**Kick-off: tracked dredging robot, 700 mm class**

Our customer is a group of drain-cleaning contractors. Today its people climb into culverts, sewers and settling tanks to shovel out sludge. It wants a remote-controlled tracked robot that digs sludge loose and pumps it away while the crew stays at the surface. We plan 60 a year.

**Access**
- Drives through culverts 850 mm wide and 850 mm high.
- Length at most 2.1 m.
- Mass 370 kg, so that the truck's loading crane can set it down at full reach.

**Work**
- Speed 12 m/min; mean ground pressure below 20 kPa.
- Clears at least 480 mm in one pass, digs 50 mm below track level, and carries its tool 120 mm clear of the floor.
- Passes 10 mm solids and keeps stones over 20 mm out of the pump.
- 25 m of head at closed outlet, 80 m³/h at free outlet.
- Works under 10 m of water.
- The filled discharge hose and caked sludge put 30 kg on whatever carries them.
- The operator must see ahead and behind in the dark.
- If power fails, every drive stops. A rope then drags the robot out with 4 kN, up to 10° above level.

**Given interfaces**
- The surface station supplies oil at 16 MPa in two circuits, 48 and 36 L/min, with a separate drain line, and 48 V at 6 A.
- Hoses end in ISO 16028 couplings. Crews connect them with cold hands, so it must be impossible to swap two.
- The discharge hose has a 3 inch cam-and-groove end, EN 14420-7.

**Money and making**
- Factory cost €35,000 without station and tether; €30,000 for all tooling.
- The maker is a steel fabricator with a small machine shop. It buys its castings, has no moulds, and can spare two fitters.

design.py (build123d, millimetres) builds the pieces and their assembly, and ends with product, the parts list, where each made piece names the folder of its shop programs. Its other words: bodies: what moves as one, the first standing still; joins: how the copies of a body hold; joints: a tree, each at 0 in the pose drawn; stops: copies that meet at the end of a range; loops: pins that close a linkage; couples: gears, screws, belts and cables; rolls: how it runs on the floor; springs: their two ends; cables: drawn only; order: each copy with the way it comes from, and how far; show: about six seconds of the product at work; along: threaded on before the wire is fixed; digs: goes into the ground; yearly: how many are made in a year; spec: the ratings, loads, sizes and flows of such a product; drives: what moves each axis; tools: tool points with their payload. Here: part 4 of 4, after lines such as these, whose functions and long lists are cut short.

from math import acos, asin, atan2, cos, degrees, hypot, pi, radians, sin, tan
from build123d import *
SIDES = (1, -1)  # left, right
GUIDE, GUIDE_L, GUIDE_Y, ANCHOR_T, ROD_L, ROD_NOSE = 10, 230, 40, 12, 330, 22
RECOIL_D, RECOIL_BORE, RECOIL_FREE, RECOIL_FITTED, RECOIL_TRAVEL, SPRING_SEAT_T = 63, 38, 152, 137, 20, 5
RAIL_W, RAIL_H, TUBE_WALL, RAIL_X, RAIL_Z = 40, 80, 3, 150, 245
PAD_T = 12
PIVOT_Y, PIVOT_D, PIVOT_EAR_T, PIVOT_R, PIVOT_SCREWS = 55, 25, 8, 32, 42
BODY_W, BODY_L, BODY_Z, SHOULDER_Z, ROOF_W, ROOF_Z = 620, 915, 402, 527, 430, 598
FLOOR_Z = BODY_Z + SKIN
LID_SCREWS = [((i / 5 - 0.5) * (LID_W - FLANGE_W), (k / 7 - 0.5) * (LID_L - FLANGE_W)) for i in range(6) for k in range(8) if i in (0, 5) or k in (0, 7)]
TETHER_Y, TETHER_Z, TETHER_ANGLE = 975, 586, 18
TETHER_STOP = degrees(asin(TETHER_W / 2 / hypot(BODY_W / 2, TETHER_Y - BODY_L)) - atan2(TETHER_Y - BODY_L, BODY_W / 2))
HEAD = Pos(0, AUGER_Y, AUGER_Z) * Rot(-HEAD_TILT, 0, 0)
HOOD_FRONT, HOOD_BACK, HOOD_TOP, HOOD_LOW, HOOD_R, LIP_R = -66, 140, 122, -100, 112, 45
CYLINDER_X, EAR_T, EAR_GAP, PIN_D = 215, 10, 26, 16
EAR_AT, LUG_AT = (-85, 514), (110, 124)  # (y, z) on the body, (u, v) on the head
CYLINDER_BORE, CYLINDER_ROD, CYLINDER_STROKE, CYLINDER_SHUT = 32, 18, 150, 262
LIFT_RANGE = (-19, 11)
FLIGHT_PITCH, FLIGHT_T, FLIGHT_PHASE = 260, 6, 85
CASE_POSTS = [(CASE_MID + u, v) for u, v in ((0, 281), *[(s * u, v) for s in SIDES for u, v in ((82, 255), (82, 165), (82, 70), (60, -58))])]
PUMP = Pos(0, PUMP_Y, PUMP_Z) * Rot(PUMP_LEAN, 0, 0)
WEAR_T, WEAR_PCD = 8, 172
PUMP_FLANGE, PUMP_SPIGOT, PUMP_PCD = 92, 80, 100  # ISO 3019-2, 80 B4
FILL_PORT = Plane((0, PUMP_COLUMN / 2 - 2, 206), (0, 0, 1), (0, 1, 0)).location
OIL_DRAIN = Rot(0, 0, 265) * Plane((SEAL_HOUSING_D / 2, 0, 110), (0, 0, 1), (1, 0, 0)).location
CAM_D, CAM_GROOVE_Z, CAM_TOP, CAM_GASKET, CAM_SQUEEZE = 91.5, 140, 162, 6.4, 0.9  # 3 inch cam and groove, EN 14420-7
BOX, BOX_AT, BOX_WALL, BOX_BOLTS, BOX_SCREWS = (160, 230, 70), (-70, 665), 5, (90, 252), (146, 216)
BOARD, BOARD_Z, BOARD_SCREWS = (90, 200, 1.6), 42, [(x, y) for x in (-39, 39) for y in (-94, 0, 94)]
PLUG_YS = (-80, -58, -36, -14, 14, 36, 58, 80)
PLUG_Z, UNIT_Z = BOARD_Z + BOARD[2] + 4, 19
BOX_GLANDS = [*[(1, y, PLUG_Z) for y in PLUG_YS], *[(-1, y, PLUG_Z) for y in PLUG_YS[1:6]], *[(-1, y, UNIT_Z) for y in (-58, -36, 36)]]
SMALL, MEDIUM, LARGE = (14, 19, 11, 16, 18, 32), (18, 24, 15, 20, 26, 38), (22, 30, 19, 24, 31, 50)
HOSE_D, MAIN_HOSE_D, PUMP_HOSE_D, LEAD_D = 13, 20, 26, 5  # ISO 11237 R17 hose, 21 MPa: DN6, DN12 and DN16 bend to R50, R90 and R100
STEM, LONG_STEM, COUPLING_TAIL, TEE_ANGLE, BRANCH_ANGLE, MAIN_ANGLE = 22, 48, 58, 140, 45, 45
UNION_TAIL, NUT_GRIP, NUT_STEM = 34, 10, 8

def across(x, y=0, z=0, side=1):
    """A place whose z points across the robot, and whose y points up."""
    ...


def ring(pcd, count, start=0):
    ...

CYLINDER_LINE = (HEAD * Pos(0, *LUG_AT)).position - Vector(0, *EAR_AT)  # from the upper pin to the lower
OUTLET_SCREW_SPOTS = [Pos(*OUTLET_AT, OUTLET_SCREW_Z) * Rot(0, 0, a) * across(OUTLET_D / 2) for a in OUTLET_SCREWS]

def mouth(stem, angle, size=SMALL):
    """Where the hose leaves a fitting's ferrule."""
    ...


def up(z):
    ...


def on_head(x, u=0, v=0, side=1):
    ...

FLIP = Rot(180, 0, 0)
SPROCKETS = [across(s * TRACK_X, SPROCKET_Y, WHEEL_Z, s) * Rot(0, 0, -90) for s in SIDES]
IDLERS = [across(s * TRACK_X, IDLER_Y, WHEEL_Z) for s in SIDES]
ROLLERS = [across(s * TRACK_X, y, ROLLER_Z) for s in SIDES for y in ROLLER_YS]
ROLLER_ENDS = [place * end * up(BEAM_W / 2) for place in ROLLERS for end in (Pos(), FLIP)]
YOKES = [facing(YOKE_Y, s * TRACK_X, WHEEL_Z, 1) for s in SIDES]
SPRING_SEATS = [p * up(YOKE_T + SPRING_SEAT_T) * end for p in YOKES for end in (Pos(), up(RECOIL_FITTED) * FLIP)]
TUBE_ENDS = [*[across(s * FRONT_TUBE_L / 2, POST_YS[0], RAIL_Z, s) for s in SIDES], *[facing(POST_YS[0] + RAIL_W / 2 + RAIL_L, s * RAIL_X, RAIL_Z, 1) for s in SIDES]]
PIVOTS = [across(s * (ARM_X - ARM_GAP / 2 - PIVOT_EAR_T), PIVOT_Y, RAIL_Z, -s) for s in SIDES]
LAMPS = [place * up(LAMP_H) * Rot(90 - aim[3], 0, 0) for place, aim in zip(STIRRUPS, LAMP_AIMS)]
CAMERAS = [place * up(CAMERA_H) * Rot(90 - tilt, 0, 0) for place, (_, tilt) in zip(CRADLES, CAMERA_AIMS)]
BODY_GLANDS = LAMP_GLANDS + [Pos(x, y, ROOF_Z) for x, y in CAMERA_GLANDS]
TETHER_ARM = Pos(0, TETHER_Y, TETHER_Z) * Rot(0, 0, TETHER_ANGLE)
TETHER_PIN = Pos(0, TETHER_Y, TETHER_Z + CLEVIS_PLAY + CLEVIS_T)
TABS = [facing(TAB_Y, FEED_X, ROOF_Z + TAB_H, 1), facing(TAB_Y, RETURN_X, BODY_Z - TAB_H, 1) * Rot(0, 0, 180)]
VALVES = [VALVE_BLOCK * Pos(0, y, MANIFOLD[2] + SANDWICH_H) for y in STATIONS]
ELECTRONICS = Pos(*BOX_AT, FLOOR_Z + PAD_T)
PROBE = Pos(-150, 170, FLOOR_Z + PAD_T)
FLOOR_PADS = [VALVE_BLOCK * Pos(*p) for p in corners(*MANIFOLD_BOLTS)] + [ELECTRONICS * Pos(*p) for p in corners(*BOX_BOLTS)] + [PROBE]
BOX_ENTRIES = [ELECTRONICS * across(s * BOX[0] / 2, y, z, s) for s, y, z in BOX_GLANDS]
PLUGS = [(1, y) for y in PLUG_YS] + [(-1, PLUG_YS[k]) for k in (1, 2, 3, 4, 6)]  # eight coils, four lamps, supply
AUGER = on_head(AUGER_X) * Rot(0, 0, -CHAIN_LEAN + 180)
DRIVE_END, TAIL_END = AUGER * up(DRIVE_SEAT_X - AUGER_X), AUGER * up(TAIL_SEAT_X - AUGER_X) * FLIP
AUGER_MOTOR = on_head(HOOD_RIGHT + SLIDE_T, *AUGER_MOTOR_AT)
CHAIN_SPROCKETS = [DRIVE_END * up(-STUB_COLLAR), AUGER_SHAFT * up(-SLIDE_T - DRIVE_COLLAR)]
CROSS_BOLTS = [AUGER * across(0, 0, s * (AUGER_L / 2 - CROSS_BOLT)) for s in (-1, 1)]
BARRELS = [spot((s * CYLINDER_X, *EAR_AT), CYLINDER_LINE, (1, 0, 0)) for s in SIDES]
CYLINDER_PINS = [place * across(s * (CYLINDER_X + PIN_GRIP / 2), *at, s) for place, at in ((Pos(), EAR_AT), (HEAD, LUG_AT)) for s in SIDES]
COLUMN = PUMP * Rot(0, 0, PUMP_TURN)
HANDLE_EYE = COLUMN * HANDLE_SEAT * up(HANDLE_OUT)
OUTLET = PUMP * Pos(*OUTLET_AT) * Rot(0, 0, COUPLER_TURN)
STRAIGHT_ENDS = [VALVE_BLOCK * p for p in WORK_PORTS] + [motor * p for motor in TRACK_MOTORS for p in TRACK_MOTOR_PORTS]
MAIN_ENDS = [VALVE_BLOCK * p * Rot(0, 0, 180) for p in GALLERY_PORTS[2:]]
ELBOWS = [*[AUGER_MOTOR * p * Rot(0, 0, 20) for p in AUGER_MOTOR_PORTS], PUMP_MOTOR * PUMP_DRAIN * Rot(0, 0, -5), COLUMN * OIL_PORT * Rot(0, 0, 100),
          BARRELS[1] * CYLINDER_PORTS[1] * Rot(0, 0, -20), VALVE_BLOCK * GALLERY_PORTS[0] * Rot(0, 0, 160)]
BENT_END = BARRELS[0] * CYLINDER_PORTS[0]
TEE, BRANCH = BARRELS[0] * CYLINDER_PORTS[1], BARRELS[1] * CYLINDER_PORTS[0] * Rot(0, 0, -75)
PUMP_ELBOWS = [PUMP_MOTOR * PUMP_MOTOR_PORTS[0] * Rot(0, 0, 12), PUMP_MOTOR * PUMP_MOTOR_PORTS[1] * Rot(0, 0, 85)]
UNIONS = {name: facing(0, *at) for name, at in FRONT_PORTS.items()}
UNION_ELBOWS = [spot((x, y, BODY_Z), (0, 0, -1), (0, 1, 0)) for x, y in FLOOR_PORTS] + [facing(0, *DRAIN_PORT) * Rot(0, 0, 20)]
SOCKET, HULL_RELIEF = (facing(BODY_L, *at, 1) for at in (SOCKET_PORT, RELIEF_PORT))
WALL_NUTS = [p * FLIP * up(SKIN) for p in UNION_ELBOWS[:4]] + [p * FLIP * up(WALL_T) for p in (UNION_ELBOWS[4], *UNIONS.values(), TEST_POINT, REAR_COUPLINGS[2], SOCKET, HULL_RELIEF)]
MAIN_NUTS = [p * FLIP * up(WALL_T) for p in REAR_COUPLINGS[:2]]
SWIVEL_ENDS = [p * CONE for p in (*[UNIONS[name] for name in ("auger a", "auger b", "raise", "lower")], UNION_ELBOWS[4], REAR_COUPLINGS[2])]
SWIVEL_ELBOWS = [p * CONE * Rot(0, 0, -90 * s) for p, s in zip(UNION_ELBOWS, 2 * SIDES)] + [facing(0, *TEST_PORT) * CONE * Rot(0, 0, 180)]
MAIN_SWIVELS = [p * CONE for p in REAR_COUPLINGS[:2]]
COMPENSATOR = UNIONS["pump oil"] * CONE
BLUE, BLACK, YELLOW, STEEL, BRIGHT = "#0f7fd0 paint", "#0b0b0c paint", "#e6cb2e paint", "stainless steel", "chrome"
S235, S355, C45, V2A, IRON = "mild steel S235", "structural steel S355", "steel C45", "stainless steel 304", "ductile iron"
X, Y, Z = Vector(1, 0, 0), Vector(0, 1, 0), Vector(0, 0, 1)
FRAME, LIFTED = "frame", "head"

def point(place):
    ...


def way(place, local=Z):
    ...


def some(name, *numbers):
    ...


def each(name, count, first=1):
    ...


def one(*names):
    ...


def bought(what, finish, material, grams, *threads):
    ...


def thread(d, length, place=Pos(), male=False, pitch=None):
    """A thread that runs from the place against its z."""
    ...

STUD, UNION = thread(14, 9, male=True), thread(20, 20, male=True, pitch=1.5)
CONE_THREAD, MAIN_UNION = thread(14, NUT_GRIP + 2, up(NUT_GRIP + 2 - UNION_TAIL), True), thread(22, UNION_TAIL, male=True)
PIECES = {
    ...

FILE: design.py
    "Converter": bought("DC-DC converter 48 V to 24 V 10 A, potted", "aluminium", "aluminium A380", 230),
    "Video link": bought("two-channel video and RS-485 line transmitter 24 V 4 W", "black plastic", "aluminium A380", 150),
    "Board plug": bought("keyed plug and header, 2 poles, 3.81 pitch, 8 A", "green plastic", "PA6 V0", 2),
    "Link plug": bought("keyed plug and header, 4 poles, 3.81 pitch, 8 A", "green plastic", "PA6 V0", 4),
    "Probe plug": bought("keyed plug and header, 3 poles, 3.81 pitch, 8 A", "green plastic", "PA6 V0", 3),
    "Leak probe": bought("optical leak sensor for oil and water, 5 V, open collector, M8 foot", STEEL, V2A, 30, thread(8, 10, male=True)),
    "Hose end": bought("hose fitting DN6 straight, with union nut and stud M14 x 1.5", STEEL, V2A, 80, STUD),
    "Main hose end": bought("hose fitting DN12 45 degrees, with union nut and stud M18 x 1.5", STEEL, V2A, 160, thread(18, 9, male=True)),
    "Swivel end": bought("hose fitting DN6 straight, union nut M14 x 1.5", STEEL, V2A, 60, thread(14, NUT_GRIP)),
    "Swivel elbow": bought("hose fitting DN6 90 degrees, union nut M14 x 1.5", STEEL, V2A, 75, thread(14, NUT_GRIP)),
    "Main swivel end": bought("hose fitting DN12 straight, union nut M22 x 1.5", STEEL, V2A, 130, thread(22, NUT_GRIP)),
    "Hose elbow": bought("hose fitting DN6 90 degrees, swivel stud M14 x 1.5", STEEL, V2A, 100, STUD),
    "Bent hose end": bought("hose fitting DN6 50 degrees, long, swivel stud M14 x 1.5", STEEL, V2A, 110, STUD),
    "Hose tee": bought("hose fitting DN6 tee, swivel stud M14 x 1.5", STEEL, V2A, 190, STUD),
    "Hose branch": bought("hose fitting DN6 double banjo, stud M14 x 1.5", STEEL, V2A, 170, STUD),
    "Pump elbow": bought("hose fitting DN16 90 degrees, swivel stud M22 x 1.5", STEEL, V2A, 330, thread(22, 9, male=True, pitch=1.5)),
    "Bulkhead union": bought("bulkhead union 8L with a straight DN6 hose end on its outer cone, M20 x 1.5, sealed face", STEEL, V2A, 150, UNION, CONE_THREAD),
    "Bulkhead elbow": bought("bulkhead union 8L with a 90 degree DN6 hose end on its outer cone, M20 x 1.5, sealed face", STEEL, V2A, 170, UNION, CONE_THREAD),
    "Test point": bought("bulkhead test coupling with cap, 90 degrees, M20 x 1.5, sealed face", STEEL, V2A, 170, UNION, CONE_THREAD),
    "Service coupling": bought("bulkhead quick coupling ISO 16028 DN12, male half, M22 x 1.5, sealed face", STEEL, V2A, 220, MAIN_UNION),
    "Tank coupling": bought("bulkhead quick coupling ISO 16028 DN12, female half, M22 x 1.5, sealed face", STEEL, V2A, 360, MAIN_UNION),
    "Drain coupling": bought("bulkhead quick coupling ISO 16028 DN6, male half, M20 x 1.5, sealed face", STEEL, V2A, 120, UNION, CONE_THREAD),
    "Pump coupling": bought("bulkhead quick coupling ISO 16028 DN19, male half, M36 x 2", STEEL, V2A, 480, thread(36, 20, male=True, pitch=2)),
    "Return coupling": bought("bulkhead quick coupling ISO 16028 DN19, female half, M36 x 2", STEEL, V2A, 720, thread(36, 20, male=True, pitch=2)),
    "Tether socket": bought("underwater bulkhead connector, keyed socket, 8 poles 48 V 10 A", STEEL, V2A, 140, UNION),
}


def leave(body, place):
    return [body, point(place), list(way(place))]


def enter(body, place):
    return [body, point(place), list(-way(place))]


def gland(place):
    """Inward through a gland."""
    return [enter(FRAME, place * up(23)), enter(FRAME, place * up(-9))]


def via(body, *bends):
    """A smooth way round these corners: it touches the middle of each line between two of them."""
    return [[body, list((Vector(a) + Vector(b)) / 2), list((Vector(b) - Vector(a)).normalized())] for a, b in zip(bends, bends[1:])]


def lead(d, *through):
    return {"d": d, "finish": "black rubber", "through": list(through)}


def inner_hose(port, end, *bends):
    return lead(HOSE_D, leave(FRAME, STRAIGHT_ENDS[port] * STRAIGHT), *via(FRAME, *bends), enter(FRAME, end))


def track_hose(union, port, *bends):
    return lead(HOSE_D, leave(FRAME, UNION_ELBOWS[union] * ELBOW), *via(FRAME, *bends), enter(FRAME, STRAIGHT_ENDS[port] * STRAIGHT))


def main_hose(k, *bends):
    return lead(MAIN_HOSE_D, leave(FRAME, MAIN_ENDS[k] * mouth(STEM, MAIN_ANGLE, MEDIUM)), *via(FRAME, *bends), enter(FRAME, MAIN_SWIVELS[k] * mouth(NUT_STEM, 0, MEDIUM)))


def in_box(side, y, z):
    """The mouth of a plug on the board, or of a unit under it."""
    return ELECTRONICS * across(side * (BOARD[0] / 2 + 8 if z == PLUG_Z else 32), y, z, side)


def to_box(entry):
    return [*gland(BOX_ENTRIES[entry]), enter(FRAME, in_box(*BOX_GLANDS[entry]))]


def coil_lead(k):
    side, plug = SIDES[k // 4], VALVES[3 - k % 4] * across(SIDES[k // 4] * 68, 0, 58, SIDES[k // 4])
    lane, (_, y, z), entry = side * (100 + 8 * (k % 4)), plug.position, BOX_ENTRIES[k].position
    return lead(LEAD_D, leave(FRAME, plug), *via(FRAME, (lane, y, z), (lane, 450 + 7 * k, 600), (72, entry.Y, 600 - 6 * (k // 4)), (72, entry.Y, entry.Z)), *to_box(k))


def sensor_lead(start, outside, k, entry, *bends):
    end = BOX_ENTRIES[entry].position
    inside = via(FRAME, (BODY_GLANDS[k] * up(-40)).position, *bends, (bends[-1][0], end.Y, end.Z))
    return lead(LEAD_D, leave(FRAME, start), *via(FRAME, *outside), *gland(BODY_GLANDS[k]), *inside, *to_box(entry))


STRAIGHT, ELBOW, PUMP_ELBOW = mouth(STEM, 0), mouth(STEM, 90), mouth(STEM, 90, LARGE)
WALL_ENDS, ELBOW_ENDS = [p * mouth(NUT_STEM, 0) for p in SWIVEL_ENDS], [p * mouth(NUT_STEM, 90) for p in SWIVEL_ELBOWS]
LEFT, RIGHT = "left barrel", "right barrel"

# Oil, from the 30 kW surface station; the tether's hoses end at five quick couplings at the rear, no two of which take the same hose.
#   Pump line, 16 MPa, 48 L/min: upper coupling, hose over the lid, pump motor (2,900 rpm, 38 N m), hose under the floor, lower coupling.
#   Service line, a constant 16 MPa up to 36 L/min (all drives at full speed take 34): rear wall, DN12 hose, P gallery, four proportional valves, T gallery, DN12 hose, rear wall.
#   Station 1 feeds the auger motor, 2 both cylinders through the check valve that holds the head, 3 and 4 the track motors; reliefs guard the motors.
#   The pump motor's case drains through a coupling of its own, free of the tank line's back pressure; the pump's oil bath ends in a closed compensator.
#   Oil that leaks inside the body wets the leak probe, on which the station unloads; the hull relief valve lets off what pressure there is.
#   The hoses to the head are long enough for its lowest place. Fittings, valves and motors are drawn without their oil ways
# Current: 48 V, 6 A, fused in the station, to the tether socket, and on to the converter, which can give 24 V, 10 A; the driver board takes 4.4 A at most (fuse 8 A).
#   Board: eight coils, four at a time, each with a 2 A fuse, a MOSFET and a shunt by which its current is held (0.75 A at most);
#   four lamps (0.25 A, a 1 A fuse each) on one MOSFET; the leak probe on an input; 5 V for probe and logic.
#   Video link (0.4 A with both cameras, fuse 1 A): 24 V and RS-485 from the board's four-pole plug; pictures and commands ride on the tether's cable.
#   The stop buttons of station and remote drop the 48 V and unload the oil: every spool centres, tracks, head and auger stop, and the pump runs down.
CABLES = [
    lead(PUMP_HOSE_D, leave(LIFTED, PUMP_ELBOWS[0] * PUMP_ELBOW), *via(FRAME, (261, 50, 709), (259, 86, 718), (171, 369, 667), (197, 456, 680), (205, 564, 723), (115, 688, 718)),
         enter(FRAME, TABS[0] * FLIP * up(COUPLING_TAIL))),
    lead(PUMP_HOSE_D, leave(LIFTED, PUMP_ELBOWS[1] * PUMP_ELBOW), *via(FRAME, (-115, -105, 347), (-115, 215, 327), (70, 475, 235), (-10, 727, 357)),
         enter(FRAME, TABS[1] * FLIP * up(COUPLING_TAIL))),
    lead(HOSE_D, leave(LIFTED, ELBOWS[0] * ELBOW), *via(LIFTED, (-11, -348, 472), (18, -297, 510), (-2, -236, 535), (-49, -183, 517)), enter(FRAME, UNIONS["auger a"] * STRAIGHT)),
    lead(HOSE_D, leave(LIFTED, ELBOWS[1] * ELBOW), *via(LIFTED, (-11, -312, 457), (8, -237, 487), (-58, -179, 482)), *via(FRAME, (-58, -179, 482), (-108, -129, 448)), enter(FRAME, UNIONS["auger b"] * STRAIGHT)),
    lead(HOSE_D, leave(LIFTED, ELBOWS[2] * ELBOW), *via(LIFTED, (115, -85, 621), (152, -62, 573), (137, -49, 512)), *via(FRAME, (137, -49, 512), (80, -42, 482)), enter(FRAME, UNION_ELBOWS[4] * ELBOW)),
    lead(HOSE_D, leave(LIFTED, ELBOWS[3] * ELBOW), *via(LIFTED, (170, -221, 372), (206, -237, 424), (213, -206, 480), (186, -150, 498)), enter(FRAME, UNIONS["pump oil"] * STRAIGHT)),
    lead(HOSE_D, leave(LEFT, BENT_END * mouth(LONG_STEM, 50)), *via(LEFT, (222, -180, 604), (181, -178, 679), (98, -197, 686), (36, -187, 668), (-46, -156, 637)),
         enter(RIGHT, BRANCH * Rot(0, 0, BRANCH_ANGLE) * ELBOW)),
    lead(HOSE_D, leave(RIGHT, BRANCH * ELBOW), *via(RIGHT, (-127, -154, 540), (-92, -126, 536)), *via(FRAME, (-92, -126, 536), (-82, -78, 526)), enter(FRAME, UNIONS["lower"] * STRAIGHT)),
    lead(HOSE_D, leave(LEFT, TEE * mouth(LONG_STEM, 90)), *via(FRAME, (174, -142, 517), (165, -119, 514), (162, -88, 513)), enter(FRAME, UNIONS["raise"] * STRAIGHT)),
    lead(HOSE_D, leave(LEFT, TEE * Rot(0, 0, TEE_ANGLE) * mouth(LONG_STEM, 90)), *via(LEFT, (182, -350, 434), (95, -306, 298), (146, -88, 299)),
         *via(FRAME, (146, -88, 299), (99, -11, 322), (41, 15, 326), (-81, 10, 321), (-123, -19, 337), (-144, -36, 383)),
         *via(RIGHT, (-144, -36, 383), (-148, -87, 453)), enter(RIGHT, ELBOWS[4] * ELBOW)),
    track_hose(0, 9, (95, 640, 318), (104, 816, 242)),
    track_hose(1, 8, (-85, 615, 359), (-45, 671, 317), (49, 770, 221)),
    track_hose(2, 10, (154, 646, 361), (115, 700, 337), (-99, 783, 202)),
    track_hose(3, 11, (-121, 728, 294), (-106, 768, 247), (-110, 863, 144)),
    inner_hose(0, WALL_ENDS[0], (279, 246, 434), (287, 50, 580), (38, 97, 583), (-1, 201, 609), (-101, 227, 564), (-140, 153, 489)),
    inner_hose(1, WALL_ENDS[1], (-134, 244, 472), (-170, 205, 462), (-165, 154, 446), (-123, 121, 434)),
    inner_hose(2, WALL_ENDS[2], (126, 298, 471), (176, 265, 479), (194, 209, 493), (168, 119, 509)),
    inner_hose(3, WALL_ENDS[3], (-141, 297, 472), (-188, 245, 504), (-167, 178, 537), (-96, 142, 531)),
    inner_hose(4, ELBOW_ENDS[0], (183, 312, 459), (270, 328, 425), (305, 413, 413), (258, 492, 435)),
    inner_hose(5, ELBOW_ENDS[1], (-184, 314, 491), (-271, 337, 521), (-305, 425, 519), (-255, 498, 484)),
    inner_hose(6, ELBOW_ENDS[2], (183, 375, 504), (274, 398, 510), (305, 480, 482), (247, 547, 457)),
    inner_hose(7, ELBOW_ENDS[3], (-178, 378, 498), (-271, 390, 487), (-306, 473, 468), (-251, 546, 459)),
    lead(HOSE_D, leave(FRAME, ELBOWS[5] * ELBOW), *via(FRAME, (-80, 160, 457), (-120, 130, 512), (-101, 86, 568), (-37, 56, 589), (64, 57, 560)), enter(FRAME, ELBOW_ENDS[4])),
    lead(HOSE_D, leave(FRAME, WALL_ENDS[4]), *via(FRAME, (15, 161, 443), (97, 226, 439), (152, 366, 431), (212, 501, 426), (216, 637, 438), (238, 776, 446)), enter(FRAME, WALL_ENDS[5])),
    main_hose(0, (85, 548, 430), (86, 689, 440)),
    main_hose(1, (87, 523, 459), (119, 680, 454)),
    *[coil_lead(k) for k in range(8)],
    sensor_lead(LAMPS[0] * FLIP * up(41), [], 0, 8, (150, 200, 590), (-200, 200, 580), (-260, 560, 520)),
    sensor_lead(LAMPS[1] * FLIP * up(41), [], 1, 9, (-270, 400, 520), (-270, 580, 510)),
    sensor_lead(LAMPS[2] * FLIP * up(41), [], 2, 10, (100, 790, 540), (-250, 790, 530)),
    sensor_lead(LAMPS[3] * FLIP * up(41), [], 3, 11, (-235, 740, 490)),
    sensor_lead(CAMERAS[0] * FLIP * up(51), [(-122, 200, 672), (-185, 200, 665), (-190, 40, 670), (-170, -20, 600), (-100, 0, 650), (-60, 30, 655)], 4, 13, (-150, 40, 555), (-190, 125, 550), (-280, 150, 500), (-285, 540, 440)),
    sensor_lead(CAMERAS[1] * FLIP * up(51), [(-122, 715, 645), (-50, 720, 628), (-60, 830, 650), (-60, 885, 655)], 5, 14, (-280, 850, 500), (-280, 740, 440)),
    lead(LEAD_D, leave(FRAME, PROBE * up(24)), *via(FRAME, (-150, 170, 505), (-290, 220, 505), (-292, 701, 466)), *to_box(12)),
    lead(LEAD_D, leave(FRAME, SOCKET * FLIP * up(30)), *via(FRAME, (-230, 850, 450), (-230, 701, 437)), *to_box(15)),
    *[lead(4, leave(FRAME, in_box(-1, y, z)), *via(FRAME, (BOX_AT[0] - 72, BOX_AT[1] + y, FLOOR_Z + PAD_T + z), (BOX_AT[0] - 72, BOX_AT[1] + to_y, FLOOR_Z + PAD_T + to_z)), enter(FRAME, in_box(-1, to_y, to_z)))
      for y, z, to_y, to_z in ((72, UNIT_Z - 4, PLUG_YS[6], PLUG_Z), (-74, UNIT_Z - 6, PLUG_YS[0], PLUG_Z), (20, UNIT_Z, -20, UNIT_Z))],
]


def put(names, source=None, travel=60):
    step = {"put": [names] if isinstance(names, str) else names}
    return {**step, "from": list(source), "travel": travel} if source is not None else step


def put_at(name, places, travel=40, first=1):
    """Each copy comes in along the z of its place."""
    steps = {}
    for k, place in enumerate(places, first):
        steps.setdefault(tuple(round(v, 6) for v in way(place)), []).append(f"{name}-{k}")
    return [put(names, source, travel) for source, names in steps.items()]


def put_inside(name, places, travel):
    """Each copy comes through the lid's opening and on to its fitting from inside the body."""
    steps = []
    for k, place in enumerate(places, 1):
        free = (place * up(travel)).position
        steps.append({"put": [f"{name}-{k}"], "path": [list(way(place) * travel), list(Vector(0, 200 if free.Y < BODY_L / 2 else 700, 540) - free), [0, 0, 150]]})
    return steps


def put_round(names, *moves):
    return {"put": names, "path": [list(move) for move in moves]}


def group(name, steps, source=None, travel=100):
    return [{"group": name, "steps": steps}, put("@" + name, source, travel)]


def clip(number, place):
    return put(f"Clip-{number}", way(place, -X), 25)


def wheel_rings(k, which):
    """The inner or outer rings of that idler's or roller's two bearings."""
    return each(f"Idler bearing {which}", 2, 2 * k + 1) if k < 2 else each(f"Wheel bearing {which}", 2, 2 * k - 3)


def wheel_steps(k):
    """An idler or roller gets its axle, bearings, circlips and seals."""
    steps = [put(WHEELS[k]), put(AXLES[k], X, 100)]
    for end, source, *rings in zip((2 * k + 1, 2 * k + 2), (X, -X), wheel_rings(k, "inner"), wheel_rings(k, "outer")):
        steps += [put(rings, source, 40), put(f"Wheel circlip-{end}", source, 30), put([f"Wheel seal-{end}", f"Wheel seal sleeve-{end}"], source, 30)]
    return steps


def beam_steps(n, out):
    outer_guides, inner_guides = each("Fork guide", 2, 4 * n - 3), each("Fork guide", 2, 4 * n - 1)
    return [put(BEAMS[n - 1]), put(outer_guides + each("Weld nut", 2, 2 * n - 1), -out, 120), put(f"Tension anchor-{n}", -Z, 160),
            *group(f"web {n}", [put(f"Beam web-{n}"), put(inner_guides, out, 30)], -out, 120), put(f"Track skid-{n}", Z),
            put(f"Idler gusset-{n}", -Z, 120), put(f"Beam end-{n}", Y)]


def running_gear_steps(n, out):
    rollers = [step for k in range(3 * n - 1, 3 * n + 2) for step in group(f"roller {k - 1}", wheel_steps(k), -Z, 110)]
    fork = [put(f"Tension rod-{n}"), put(f"Recoil nut-{2 * n - 1}", -Y, 30),  # the second lock nut draws the spring to its fitted length
            *[put(name, Y, ROD_L) for name in (f"Fork yoke-{n}", f"Spring seat-{2 * n - 1}", f"Recoil spring-{n}", f"Spring seat-{2 * n}", f"Recoil nut-{2 * n}", f"Tension nut-{2 * n - 1}")],
            put(f"Fork leg-{2 * n - 1}", X, 30), put(f"Idler screw-{2 * n - 1}", X, 30), *group(f"idler {n}", [*wheel_steps(n - 1), put(f"Grease plug-{n}", -out, 20)], -X, 60),
            put(f"Fork leg-{2 * n}", -X, 30), put(f"Idler screw-{2 * n}", -X, 30)]
    drive = [put(f"Bracket foot-{n}"), put(f"Motor bracket-{n}", Y), put(each("Bracket rib", 2, 2 * n - 1), out, 150), put([f"Track motor-{n}", f"Track motor shaft-{n}"], -out, 160),
             put(each("Track motor screw", 4, 4 * n - 3), -out, 190), put(f"Sprocket-{n}", out, 100), put(f"Sprocket washer-{n}", out), put(f"Sprocket nut-{n}", out),
             put(each("Hose end", 2, 7 + 2 * n), -Y, 30)]
    return [*group(f"fork {n}", fork, -Y, 640), {"put": [f"Tension nut-{2 * n}"], "path": [[0, 55, 0], [0, 0, -150]]}, *rollers,
            *put_at("Roller washer", ROLLER_ENDS[6 * n - 6:6 * n], 20, 6 * n - 5), *put_at("Roller bolt", ROLLER_ENDS[6 * n - 6:6 * n], 30, 6 * n - 5),
            *group(f"track drive {n}", drive, Y), *[put_round(some("Bracket bolt", 4 * n - k, 4 * n - k - 2), Y * 66, Z * s * 200) for k, s in enumerate(SIDES)],
            {"put": [f"Track-{n}"], "in_place": "wound"},  # the endless track is levered on from the side, with the idler drawn back
            put(f"Hatch-{n}", out), put(each("Hatch bolt", 2, 2 * n - 1), out)]


def joined(how, host, *others):
    return [[other, host, how] for other in others]


def hinge(name, on, place, axis, **more):
    return {"name": name, "type": "hinge", "on": on, "moves": name, "at": point(place), "axis": list(axis), **more}


U, V, PUMP_UP = way(HEAD, Y), way(HEAD), way(PUMP)
NAMED_SIDES = ((1, "left", X), (2, "right", -X))
BEAMS = one("Left beam", "Right beam")
WHEELS, AXLES = each("Idler", 2) + each("Roller", 6), each("Idler axle", 2) + each("Roller axle", 6)
WHEEL_NAMES = ["left idler", "right idler", *[f"{side} roller {k}" for _, side, _ in NAMED_SIDES for k in (1, 2, 3)]]
FLIGHTS = each("Left flight", 2) + each("Right flight", 2)
STROKE = [round(CYLINDER_SHUT + out - CYLINDER_LINE.length, 1) for out in (0.1, CYLINDER_STROKE - 0.1)]

CHASSIS_STEPS = [
    put(each("Cross tube", 2)), *group("left beam", beam_steps(1, X), X), *group("right beam", beam_steps(2, -X), -X),
    put(each("Rail", 2), Z), put("Front tube-1", Z, 100), *put_at("Tube cap", TUBE_ENDS, 20), put(each("Pivot ear", 4), -Y), put(each("Post", 4), Z), put(each("Post pad", 4), Z)]
BODY_STEPS = [
    put("Body floor-1"), put(each("Bearer", 2) + each("Floor rib", 2) + one("Drain boss"), -Z), put(each("Floor pad", len(FLOOR_PADS)) + each("Pillar", 6), Z), put(one("Front wall", "Rear wall"), Z, 200),
    put(each("Wall rib", 2) + each("Rear rib", 2), Z, 200), put("Body shell-1", Z, 220), put("Lid flange-1", Z),
    put(each("Cylinder ear", 4), -Y), put(each("Lifting eye", 2), X), put(each("Lifting eye", 2, 3), -X), put(each("Shelf gusset", 8), Z), put(each("Lamp shelf", 4), Z),
    put(each("Clevis plate", 2), Y), put("Coupling tab-1", Z), put("Coupling tab-2", -Z),
    *put_at("Bulkhead elbow", UNION_ELBOWS, 60), put(each("Bulkhead union", len(UNIONS)) + one("Test point"), -Y), put("Port plug-1", -Z, 20),
    put(one("Service coupling", "Tank coupling", "Drain coupling", "Tether socket", "Hull relief valve"), Y), *put_inside("Main bulkhead nut", MAIN_NUTS, 75),
    *put_inside("Bulkhead nut", WALL_NUTS, 55), put(one("Pump coupling", "Return coupling"), Y, 100), put(each("Coupling nut", 2), -Y, 70),
    *put_at("Gland", BODY_GLANDS, 15), *put_inside("Gland nut", [p * FLIP for p in BODY_GLANDS], 15),
    *[put_round(some("Swivel elbow", k), way(p) * 75, -X * p.position.X / 2, Z * 150) for k, p in enumerate(SWIVEL_ELBOWS, 1)],
    *put_inside("Swivel end", SWIVEL_ENDS, 120), *put_inside("Main swivel end", MAIN_SWIVELS, 75), *put_inside("Oil compensator", [COMPENSATOR], 70)]
VALVE_STEPS = [
    put("Manifold-1"), put(each("Manifold plug", 4), X, 20), put("Gallery plug-1", -Y, 20), put("Hose elbow-6", -Y, 20), *put_at("Hose end", STRAIGHT_ENDS[:8], 20), *put_at("Main hose end", MAIN_ENDS, 20),
    put(one("Check valve") + each("Relief valve", 3), Z), put(one("Lift valve") + each("Valve", 3), Z), put(each("Valve screw", 16), Z, 100)]
BOX_STEPS = [
    put("Electronics box-1"), *put_at("Gland", BOX_ENTRIES, 15, len(BODY_GLANDS) + 1), put(one("Converter", "Video link"), Z, 80), put(each("Unit screw", 4), Z, 80),
    *group("board", [put("Driver board-1"), put(each("Board plug", len(PLUGS)) + one("Link plug", "Probe plug"), Z, 20)], Z, 50), put(each("Board screw", 6), Z),
    put("Box lid-1", Z), put(each("Box lid screw", 4), Z)]
PUMP_STEPS = [
    put("Pump housing-1"),  # the upper bearing's cup is pressed in before the shaft, the lower one's after it
    *group("pump shaft", [put("Pump shaft-1"), put(["Pump bearing inner-1", "Pump bearing outer-1"], -PUMP_UP, 130), put(["Pump bearing inner-2", "Pump bearing outer-2"], PUMP_UP),
                          put("Pump key-2", X, 20)], -PUMP_UP, 110), put("Pump shim-1", -PUMP_UP, 110),
    *group("seal housing", [put("Seal housing-1"), put("Foot ring-1", PUMP_UP, 20), put("Oil drain plug-1", way(PUMP * OIL_DRAIN), 20), put("Face seal seat-1", -PUMP_UP), put("Neck ring-1", -PUMP_UP, 30)], -PUMP_UP, 120),
    put("Face seal head-1", -PUMP_UP, 100), put("Impeller shim-1", -PUMP_UP, 100), put("Pump key-1", X, 12), put("Volute-1", -PUMP_UP, 120), put(each("Stack screw", 4), PUMP_UP, 50),
    put("Impeller-1", -PUMP_UP, 90), put("Impeller washer-1", -PUMP_UP), put("Impeller nut-1", -PUMP_UP), put("Wear plate-1", -PUMP_UP), put(each("Wear plate screw", 4), -PUMP_UP),
    put(one("Handle lug", "Pump handle"), way(COLUMN, -Y), 30), put("Shaft coupling-1", PUMP_UP, 90), put("Port plug-2", way(COLUMN * FILL_PORT), 20),
    *group("pump motor", [put(one("Pump motor", "Pump motor shaft")), put("Motor ring-1", -PUMP_UP)], PUMP_UP),
    *[put_round(some("Pump motor screw", k), PUMP_UP * 28, way(COLUMN, Vector(p) * 0.6), PUMP_UP * 150) for k, p in enumerate(ring(PUMP_PCD, 4, 45), 1)],
    *group("outlet", [put("Outlet adapter-1"), put("Outlet ring-1", -PUMP_UP, 20)], PUMP_UP, 50), *put_at("Outlet screw", [PUMP * p for p in OUTLET_SCREW_SPOTS], 20)]
HEAD_STEPS = [
    put("Hood-1"), put(each("Weld nut", 2, 5), U), put("Cheek-1", X), put("Suction trough-1", U), *group("deck", [put("Pump deck-1"), put(each("Deck nut", 4), -PUMP_UP)], PUMP_UP + U, 60),
    put("Lift arm-1", U, 300), put("Lift arm-2", U, 300), put(each("Head lug", 4), V), put("Arm boss-1", X), put("Arm boss-2", -X),
    *group("chain case", [put("Case plate-1"), put(each("Case post", len(CASE_POSTS)), -X), put("Case rim-1", -X), put("Case rim-2", -X)], -X),
    put("Pivot bush-1", X), put("Pivot bush-2", -X), put("Screen-1", -U, 220), put(each("Screen screw", 2), -U, 220),
    *[step for n, name, out in ((1, "Drive housing", -X), (2, "Tail housing", X)) for step in group(name.lower(), [
        put(f"{name}-1"), put(f"Auger seal-{2 * n - 1}", out), put(f"Auger seal-{2 * n}", out)], -out, 40)],
    put(each("Drive housing screw", 6), X),  # both housings and the auger motor are bedded in flange sealant
    *group("auger", [put("Auger tube-1"), *[put(name, way(on_head(0) * Rot(0, 0, FLIGHT_PHASE + turn), Y), 130) for name, turn in zip(FLIGHTS, (0, 180, 0, 180))],
                     put("Auger hub-1", -X, 80), put("Auger hub-2", X, 80)], -U, 200),
    *group("drive stub", [put("Drive stub-1"), put(["Auger bearing inner-1", "Auger bearing outer-1"], X, 130), put("Stub circlip-1", X, 130),
                          put("Auger key-1", way(DRIVE_END, X), 20)], -X, 130), put("Auger circlip-1", -X),
    *group("tail stub", [put("Tail stub-1"), put(["Auger bearing inner-2", "Auger bearing outer-2"], -X, 130)], X, 130), put("Auger circlip-2", X),
    *put_at("Cross bolt", CROSS_BOLTS, 70), *put_at("Cross nut", [p * FLIP for p in CROSS_BOLTS], 25),
    put("Tail ring-1", X), put("End plate-1", X), put(each("End plate bolt", 4) + each("Tail housing bolt", 4), X),
    *group("motor slide", [put("Motor slide-1"), put("Slide ring-1", -X, 20)], X, 30), put(each("Slide washer", 4), X), put(each("Slide bolt", 4), X),
    put(one("Auger motor", "Auger motor shaft"), X, 65), put(each("Auger motor washer", 2), X, 20), put(each("Auger motor screw", 2), X, 35),
    *[step for n, place in enumerate(CHAIN_SPROCKETS, 1) for step in group(f"chain sprocket {n}", [put(f"Chain sprocket-{n}"), put(f"Hub screw-{n}", way(place, X), 45)], -X, 60)],
    {"put": ["Chain-1"], "in_place": "wound"},  # laid round both sprockets and closed with its connecting link
    put("Case gasket-1", -X), put("Case cover-1", -X), put(each("Case screw", len(CASE_POSTS)), -X),  # the chain runs in grease
    *group("pump", PUMP_STEPS, PUMP_UP, 150), put(each("Pump bolt", 4), PUMP_UP), *group("coupler", [put("Hose coupler-1"), put("Coupler gasket-1", -PUMP_UP)], PUMP_UP),
    put("Coupler lever-1", way(OUTLET, X), 25), put("Coupler lever-2", way(OUTLET, -X), 25),  # the levers come pinned to the coupler and are swung shut
    *put_at("Hose elbow", ELBOWS[:4], 15), *put_at("Pump elbow", PUMP_ELBOWS, 15)]
TETHER_STEPS = [
    put("Tether arm-1"), put("Tether arm side-1", -Z), put(each("Tether arm foot", 2), -Z), put("Hose staple-1", way(TETHER_ARM, -Y)), put("Tether swivel-1", Z), clip(6, TETHER_ARM)]

product = {
    "name": "Tracked hydraulic dredging robot",
    "yearly": 60,
    "pieces": PIECES,
    "bodies": {
        FRAME: ["Body floor-1"],
        LIFTED: [*one("Hood", "Screen", "Cheek", "End plate", "Pump deck", "Suction trough", "Case plate", "Case gasket", "Case cover", "Motor slide", "Auger motor", "Chain",
                      "Drive housing", "Tail housing", "Volute", "Wear plate", "Oil drain plug", "Face seal seat", "Seal housing", "Neck ring", "Pump housing", "Handle lug",
                      "Pump motor", "Outlet adapter", "Outlet ring", "Motor ring", "Tail ring", "Foot ring", "Slide ring", "Pump shim"),
                 *each("Cylinder pin", 2, 3), *each("Clip", 2, 3), *each("Weld nut", 2, 5), "Port plug-2",
                 *[copy for count, names in ((2, ("Screen screw", "Lift arm", "Arm boss", "Pivot bush", "Case rim", "Auger motor washer", "Auger motor screw", "Auger bearing outer",
                                                  "Auger circlip", "Pump bearing outer", "Outlet screw", "Pump elbow")),
                                             (4, ("End plate bolt", "Tail housing bolt", "Head lug", "Slide bolt", "Auger seal", "Wear plate screw", "Pump bolt", "Stack screw",
                                                  "Pump motor screw", "Hose elbow", "Slide washer", "Deck nut")),
                                             (6, ("Drive housing screw",)), (len(CASE_POSTS), ("Case post", "Case screw"))) for name in names for copy in each(name, count)]],
        "auger": [*one("Auger tube", "Drive stub", "Stub circlip", "Tail stub", "Auger key", "Chain sprocket", "Hub screw"), *FLIGHTS,
                  *[copy for name in ("Auger hub", "Cross bolt", "Cross nut", "Auger bearing inner") for copy in each(name, 2)]],
        "coupler": [*one("Hose coupler", "Coupler gasket"), *each("Coupler lever", 2)],
        "auger motor": ["Auger motor shaft-1", "Chain sprocket-2", "Hub screw-2"],
        "handle": ["Pump handle-1"],
        "impeller": [*one("Impeller", "Pump shaft", "Impeller washer", "Impeller nut", "Impeller shim", "Shaft coupling", "Face seal head", "Pump motor shaft"), *each("Pump key", 2), *each("Pump bearing inner", 2)],
        "tether arm": [*one("Tether arm", "Tether arm side", "Hose staple", "Tether swivel"), *each("Tether arm foot", 2), "Clip-6"],
        **{f"{side} track": [f"{name}-{n}" for name in ("Sprocket", "Track motor shaft", "Sprocket washer", "Sprocket nut")] for n, side, _ in NAMED_SIDES},
        **{f"{side} fork": [f"Fork yoke-{n}", f"Idler axle-{n}", f"Grease plug-{n}", f"Spring seat-{2 * n - 1}", *wheel_rings(n - 1, "inner"),
                            *[copy for name in ("Fork leg", "Idler screw", "Wheel seal sleeve") for copy in each(name, 2, 2 * n - 1)]] for n, side, _ in NAMED_SIDES},
        **{name: [wheel, *wheel_rings(k, "outer"), *[copy for part in ("circlip", "seal") for copy in each(f"Wheel {part}", 2, 2 * k + 1)]]
           for k, (name, wheel) in enumerate(zip(WHEEL_NAMES, WHEELS))},
        LEFT: one("Cylinder barrel", "Bent hose end", "Hose tee"),
        RIGHT: ["Cylinder barrel-2", "Hose branch-1", "Hose elbow-5"],
        **{f"{side} rod": [f"Cylinder rod-{n}"] for n, side, _ in NAMED_SIDES},
    },
    "joins": [
        # MIG fillet welds
        *[join for n, beam in enumerate(BEAMS, 1) for join in (
            *joined("weld", beam, f"Beam web-{n}", f"Beam end-{n}", f"Track skid-{n}", f"Tension anchor-{n}", f"Idler gusset-{n}", *each("Fork guide", 2, 4 * n - 3)),
            *joined("weld", f"Beam web-{n}", f"Beam end-{n}", f"Tension anchor-{n}", f"Idler gusset-{n}", *each("Cross tube", 2), *each("Fork guide", 2, 4 * n - 1)),
            *joined("weld", f"Bracket foot-{n}", f"Motor bracket-{n}", *each("Bracket rib", 2, 2 * n - 1)), *joined("weld", f"Motor bracket-{n}", *each("Bracket rib", 2, 2 * n - 1)),
            *joined("weld", f"Rail-{n}", *each("Cross tube", 2), "Front tube-1", f"Post-{n + 2}", f"Tube cap-{n + 2}"),
            *joined("weld", f"Lift arm-{n}", f"Arm boss-{n}", *one("Hood", "Pump deck", "Suction trough")))],
        *joined("weld", "Front tube-1", *each("Post", 2), *each("Pivot ear", 4), *each("Tube cap", 2)),
        *[[f"Post pad-{n}", f"Post-{n}", "weld"] for n in range(1, 5)],
        *joined("weld", "Body floor-1", *one("Body shell", "Front wall", "Rear wall", "Drain boss"), "Coupling tab-2", *each("Floor pad", len(FLOOR_PADS)), *each("Bearer", 2), *each("Floor rib", 2)),
        *[join for host in one("Body floor", "Body shell") for join in joined("weld", host, *each("Pillar", 6), *each("Wall rib", 2), *each("Rear rib", 2))],
        *joined("weld", "Body shell-1", *one("Front wall", "Rear wall", "Lid flange", "Coupling tab"), *each("Lifting eye", 4), *each("Shelf gusset", 8)),
        *[[f"Shelf gusset-{n}", f"Lamp shelf-{(n + 1) // 2}", "weld"] for n in range(1, 9)],
        *joined("weld", "Front wall-1", *each("Cylinder ear", 4), *each("Wall rib", 2)), *joined("weld", "Rear wall-1", *each("Clevis plate", 2), *each("Rear rib", 2)),
        *joined("weld", "Tether arm-1", *one("Tether arm side", "Hose staple"), *each("Tether arm foot", 2)), *joined("weld", "Tether arm side-1", *each("Tether arm foot", 2)),
        *joined("weld", "Hood-1", *one("Cheek", "Case plate", "Pump deck", "Suction trough"), *each("Head lug", 4)), ["Suction trough-1", "Pump deck-1", "weld"],
        *joined("weld", "Case plate-1", *each("Case rim", 2), *each("Case post", len(CASE_POSTS))), ["Case rim-1", "Case rim-2", "weld"],
        *joined("weld", "Auger tube-1", *FLIGHTS, *each("Auger hub", 2)), [*FLIGHTS[:2], "weld"], [*FLIGHTS[2:], "weld"],
        # weld nuts and studs
        *[join for k, host in enumerate((*BEAMS, "Hood-1")) for join in joined("weld", host, *each("Weld nut", 2, 2 * k + 1))],
        *joined("weld", "Pump deck-1", *each("Deck nut", 4)), *joined("weld", "Lid-1", *each("Weld stud", 4)),
        # bearings, seals and bushes; the auger's outer rings slide into H7 seats
        *[join for k, (wheel, shaft) in enumerate(zip(WHEELS, AXLES)) for join in (
            *joined("press", wheel, *wheel_rings(k, "outer"), *each("Wheel seal", 2, 2 * k + 1)), *joined("press", shaft, *wheel_rings(k, "inner"), *each("Wheel seal sleeve", 2, 2 * k + 1)))],
        *joined("press", "Drive housing-1", *each("Auger seal", 2)), *joined("press", "Tail housing-1", *each("Auger seal", 2, 3)),
        ["Auger bearing inner-1", "Drive stub-1", "press"], ["Auger bearing inner-2", "Tail stub-1", "press"],
        *joined("press", "Pump shaft-1", *each("Pump bearing inner", 2), "Face seal head-1"),  # the face seal grips by its rubber bellows and cup, which are drawn at their fitted size
        *joined("press", "Seal housing-1", "Face seal seat-1"), *joined("press", "Pump housing-1", *each("Pump bearing outer", 2)),
        *[[f"Pivot bush-{n}", f"Arm boss-{n}", "press"] for n in (1, 2)],
        *[[f"Wheel circlip-{2 * k + end}", wheel, "snap"] for k, wheel in enumerate(WHEELS) for end in (1, 2)],
        ["Auger circlip-1", "Drive housing-1", "snap"], ["Auger circlip-2", "Tail housing-1", "snap"], ["Stub circlip-1", "Drive stub-1", "snap"],
        ["Coupler gasket-1", "Hose coupler-1", "press"],  # it is tucked into a groove of the coupler
        *joined("solder", "Driver board-1", *each("Board plug", len(PLUGS)), *one("Link plug", "Probe plug")),
    ],
    "joints": [  # tension rods, motor slide, lamps and cameras are set with a tool and clamped, so they stand here as fixed
        *[hinge(f"{side} track", FRAME, SPROCKETS[n - 1], X) for n, side, _ in NAMED_SIDES],
        *[hinge(f"{side} fork", FRAME, YOKES[n - 1], Y, type="slide", range=[0, RECOIL_TRAVEL]) for n, side, _ in NAMED_SIDES],
        *[hinge(name, on, place, X) for name, on, place in zip(WHEEL_NAMES, ["left fork", "right fork", *[FRAME] * len(ROLLERS)], IDLERS + ROLLERS)],
        hinge("lift", FRAME, Pos(0, PIVOT_Y, RAIL_Z), -X, moves=LIFTED, range=LIFT_RANGE),
        *[hinge(f"{side} barrel", FRAME, BARRELS[n - 1], X) for n, side, _ in NAMED_SIDES],
        *[hinge(f"{side} rod", f"{side} barrel", BARRELS[n - 1], way(BARRELS[0]), type="slide", range=STROKE) for n, side, _ in NAMED_SIDES],
        hinge("auger motor", LIFTED, AUGER_MOTOR, X),
        hinge("auger", LIFTED, AUGER, X),
        hinge("impeller", LIFTED, PUMP, -PUMP_UP),
        hinge("coupler", LIFTED, OUTLET, PUMP_UP, holds_by=one("Coupler gasket", "Outlet adapter")),  # set to suit the discharge hose
        hinge("handle", LIFTED, HANDLE_EYE, way(HANDLE_EYE, X), slack=True),
        hinge("tether arm", FRAME, TETHER_ARM, Z, range=[round(TETHER_STOP - TETHER_ANGLE, 1), round(180 - TETHER_STOP - TETHER_ANGLE, 1)], holds_by="load"),  # the rope turns it
    ],
    "stops": [stop for n, side, _ in NAMED_SIDES for stop in (
        {"joint": f"{side} fork", "at": 0, "between": [f"Fork yoke-{n}", f"Recoil nut-{2 * n - 1}"]},
        {"joint": f"{side} fork", "at": RECOIL_TRAVEL, "between": each("Spring seat", 2, 2 * n - 1)})],
    "springs": [{"copy": f"Recoil spring-{n}", "from": [f"{side} fork", point(SPRING_SEATS[2 * n - 2])], "to": [FRAME, point(SPRING_SEATS[2 * n - 1])]} for n, side, _ in NAMED_SIDES],
    "loops": [{"between": [f"{side} rod", LIFTED], "at": point(on_head(out.X * CYLINDER_X, *LUG_AT)), "axis": list(X)} for _, side, out in NAMED_SIDES],
    "couples": [
        {"follows": "auger", "drive": "auger motor", "between": each("Chain sprocket", 2), "belt": "Chain-1"},
        *[{"follows": f"{side} idler", "drive": f"{side} track", "between": [f"Idler-{n}", f"Sprocket-{n}"], "belt": f"Track-{n}"} for n, side, _ in NAMED_SIDES],
    ],
    "rolls": {"along": list(-Y), "wheels": [[f"{side} track", f"Sprocket-{n}"] for n, side, _ in NAMED_SIDES]},  # the sprockets roll on the tracks, and these on the floor
    "drives": [  # the lift's brake is its seated check valve; the tracks have none, only closed valve ports, so on a slope the robot stays on its rope
        *[{"joint": f"{side} track", "by": [f"Track motor-{n}", f"Track motor shaft-{n}"], "rated": 540, "peak": 780, "speed": 96} for n, side, _ in NAMED_SIDES],  # 15 m/min; 10 and 14 MPa
        {"joint": "lift", "by": one("Cylinder barrel", "Cylinder rod"), "rated": 4370, "peak": 4370, "speed": 8, "brake": True},
        {"joint": "auger motor", "by": one("Auger motor", "Auger motor shaft"), "rated": 220, "peak": 300, "speed": 540},
        {"joint": "impeller", "by": one("Pump motor", "Pump motor shaft"), "rated": 38, "peak": 40, "speed": 17400},
    ],
    "tools": [{"on": "Hood-1", "at": point(HEAD * up(HOOD_TOP)), "payload_kg": 30}],  # the filled discharge hose and caked sludge
    "digs": [*FLIGHTS, *one("Hood", "Cheek", "End plate", "Case plate")],
    "cables": CABLES,

    "order": [  # weldments are painted before anything is fitted to them; hoses and leads are laid before the lids go on
        *CHASSIS_STEPS, *running_gear_steps(1, X), *running_gear_steps(2, -X),
        *group("body", BODY_STEPS, Z, 150), put(each("Sealing washer", 4), Z, 30), put(each("Body bolt", 4), Z, 30),
        *group("valve block", VALVE_STEPS, Z, 220), put(each("Manifold screw", 4), Z, 90),
        *group("electronics", BOX_STEPS, Z, 220), put(each("Box screw", 4) + one("Leak probe"), Z, 90),
        *group("head", HEAD_STEPS, -Y, 250), *put_at("Pivot pin", PIVOTS, 50), put(each("Pivot screw", 2), -X, 20), put(each("Pivot screw", 2, 3), X, 20),
        *[put_round([f"Cylinder barrel-{n}", f"Cylinder rod-{n}"], way(BENT_END) * 48, -way(BARRELS[0]) * 60, Z * 220) for n in (1, 2)],
        *[put_round(some("Cylinder pin", n), way(p) * 56, Y * 40, Z * 220) for n, p in enumerate(CYLINDER_PINS, 1)],
        *[clip(n, place) for n, place in enumerate(CYLINDER_PINS, 1)], put(one("Bent hose end", "Hose tee", "Hose branch") + ["Hose elbow-5"], way(BENT_END), 15),
        *group("tether arm", TETHER_STEPS, Y), put("Tether pin-1", Z, 110), clip(5, TETHER_PIN),
        put(each("Lamp stirrup", 4), Z), put(each("Stirrup screw", 4), Z, 80), *[put(some("Lamp", n) + some("Lamp face", n), way(p), 70) for n, p in enumerate(LAMPS, 1)],
        put("Lid gasket-1", Z, 100), *group("lid", [put("Lid-1"), put(each("Weld stud", 4), Z)], Z), put(each("Lid screw", len(LID_SCREWS)), Z),
        put(each("Camera cradle", 2), Z), put(each("Cradle washer", 4), Z, 80), put(each("Cradle nut", 4), Z, 80),
        *[put(some("Camera", n) + some("Camera window", n), way(p), 80) for n, p in enumerate(CAMERAS, 1)],
        *put_at("Tilt screw", [p * across(0, side=s) for p in LAMPS + CAMERAS for s in SIDES], 14),
    ],
    "show": [
        {"light": True, "seconds": 0.3},
        {"move": {"lift": 11}, "seconds": 1},
        {"move": {"roll": 250}, "seconds": 1},
        {"move": {"lift": -7}, "seconds": 1.5},
        {"move": {"roll": 600, "auger motor": 1080, "impeller": 3600}, "seconds": 3, "steady": True},
    ],
    "spec": {
        "grams": 370000,
        "size": [732, 1710, 720],
        "volts": 48,
        "loads": [{"in": "Lid-1", "bar": 1}, {"in": "Case cover-1", "bar": 1},  # 10 m of water
                  {"in": "Volute-1", "bar": 2.5}, {"in": "Manifold-1", "bar": 160}],
        "flows": [{"of": "water", "bar": 2.5, "in": point(PUMP * up(WEAR_T / 2)), "out": point(OUTLET * up(CAM_TOP + 90)), "bore": 20}],
    },
}
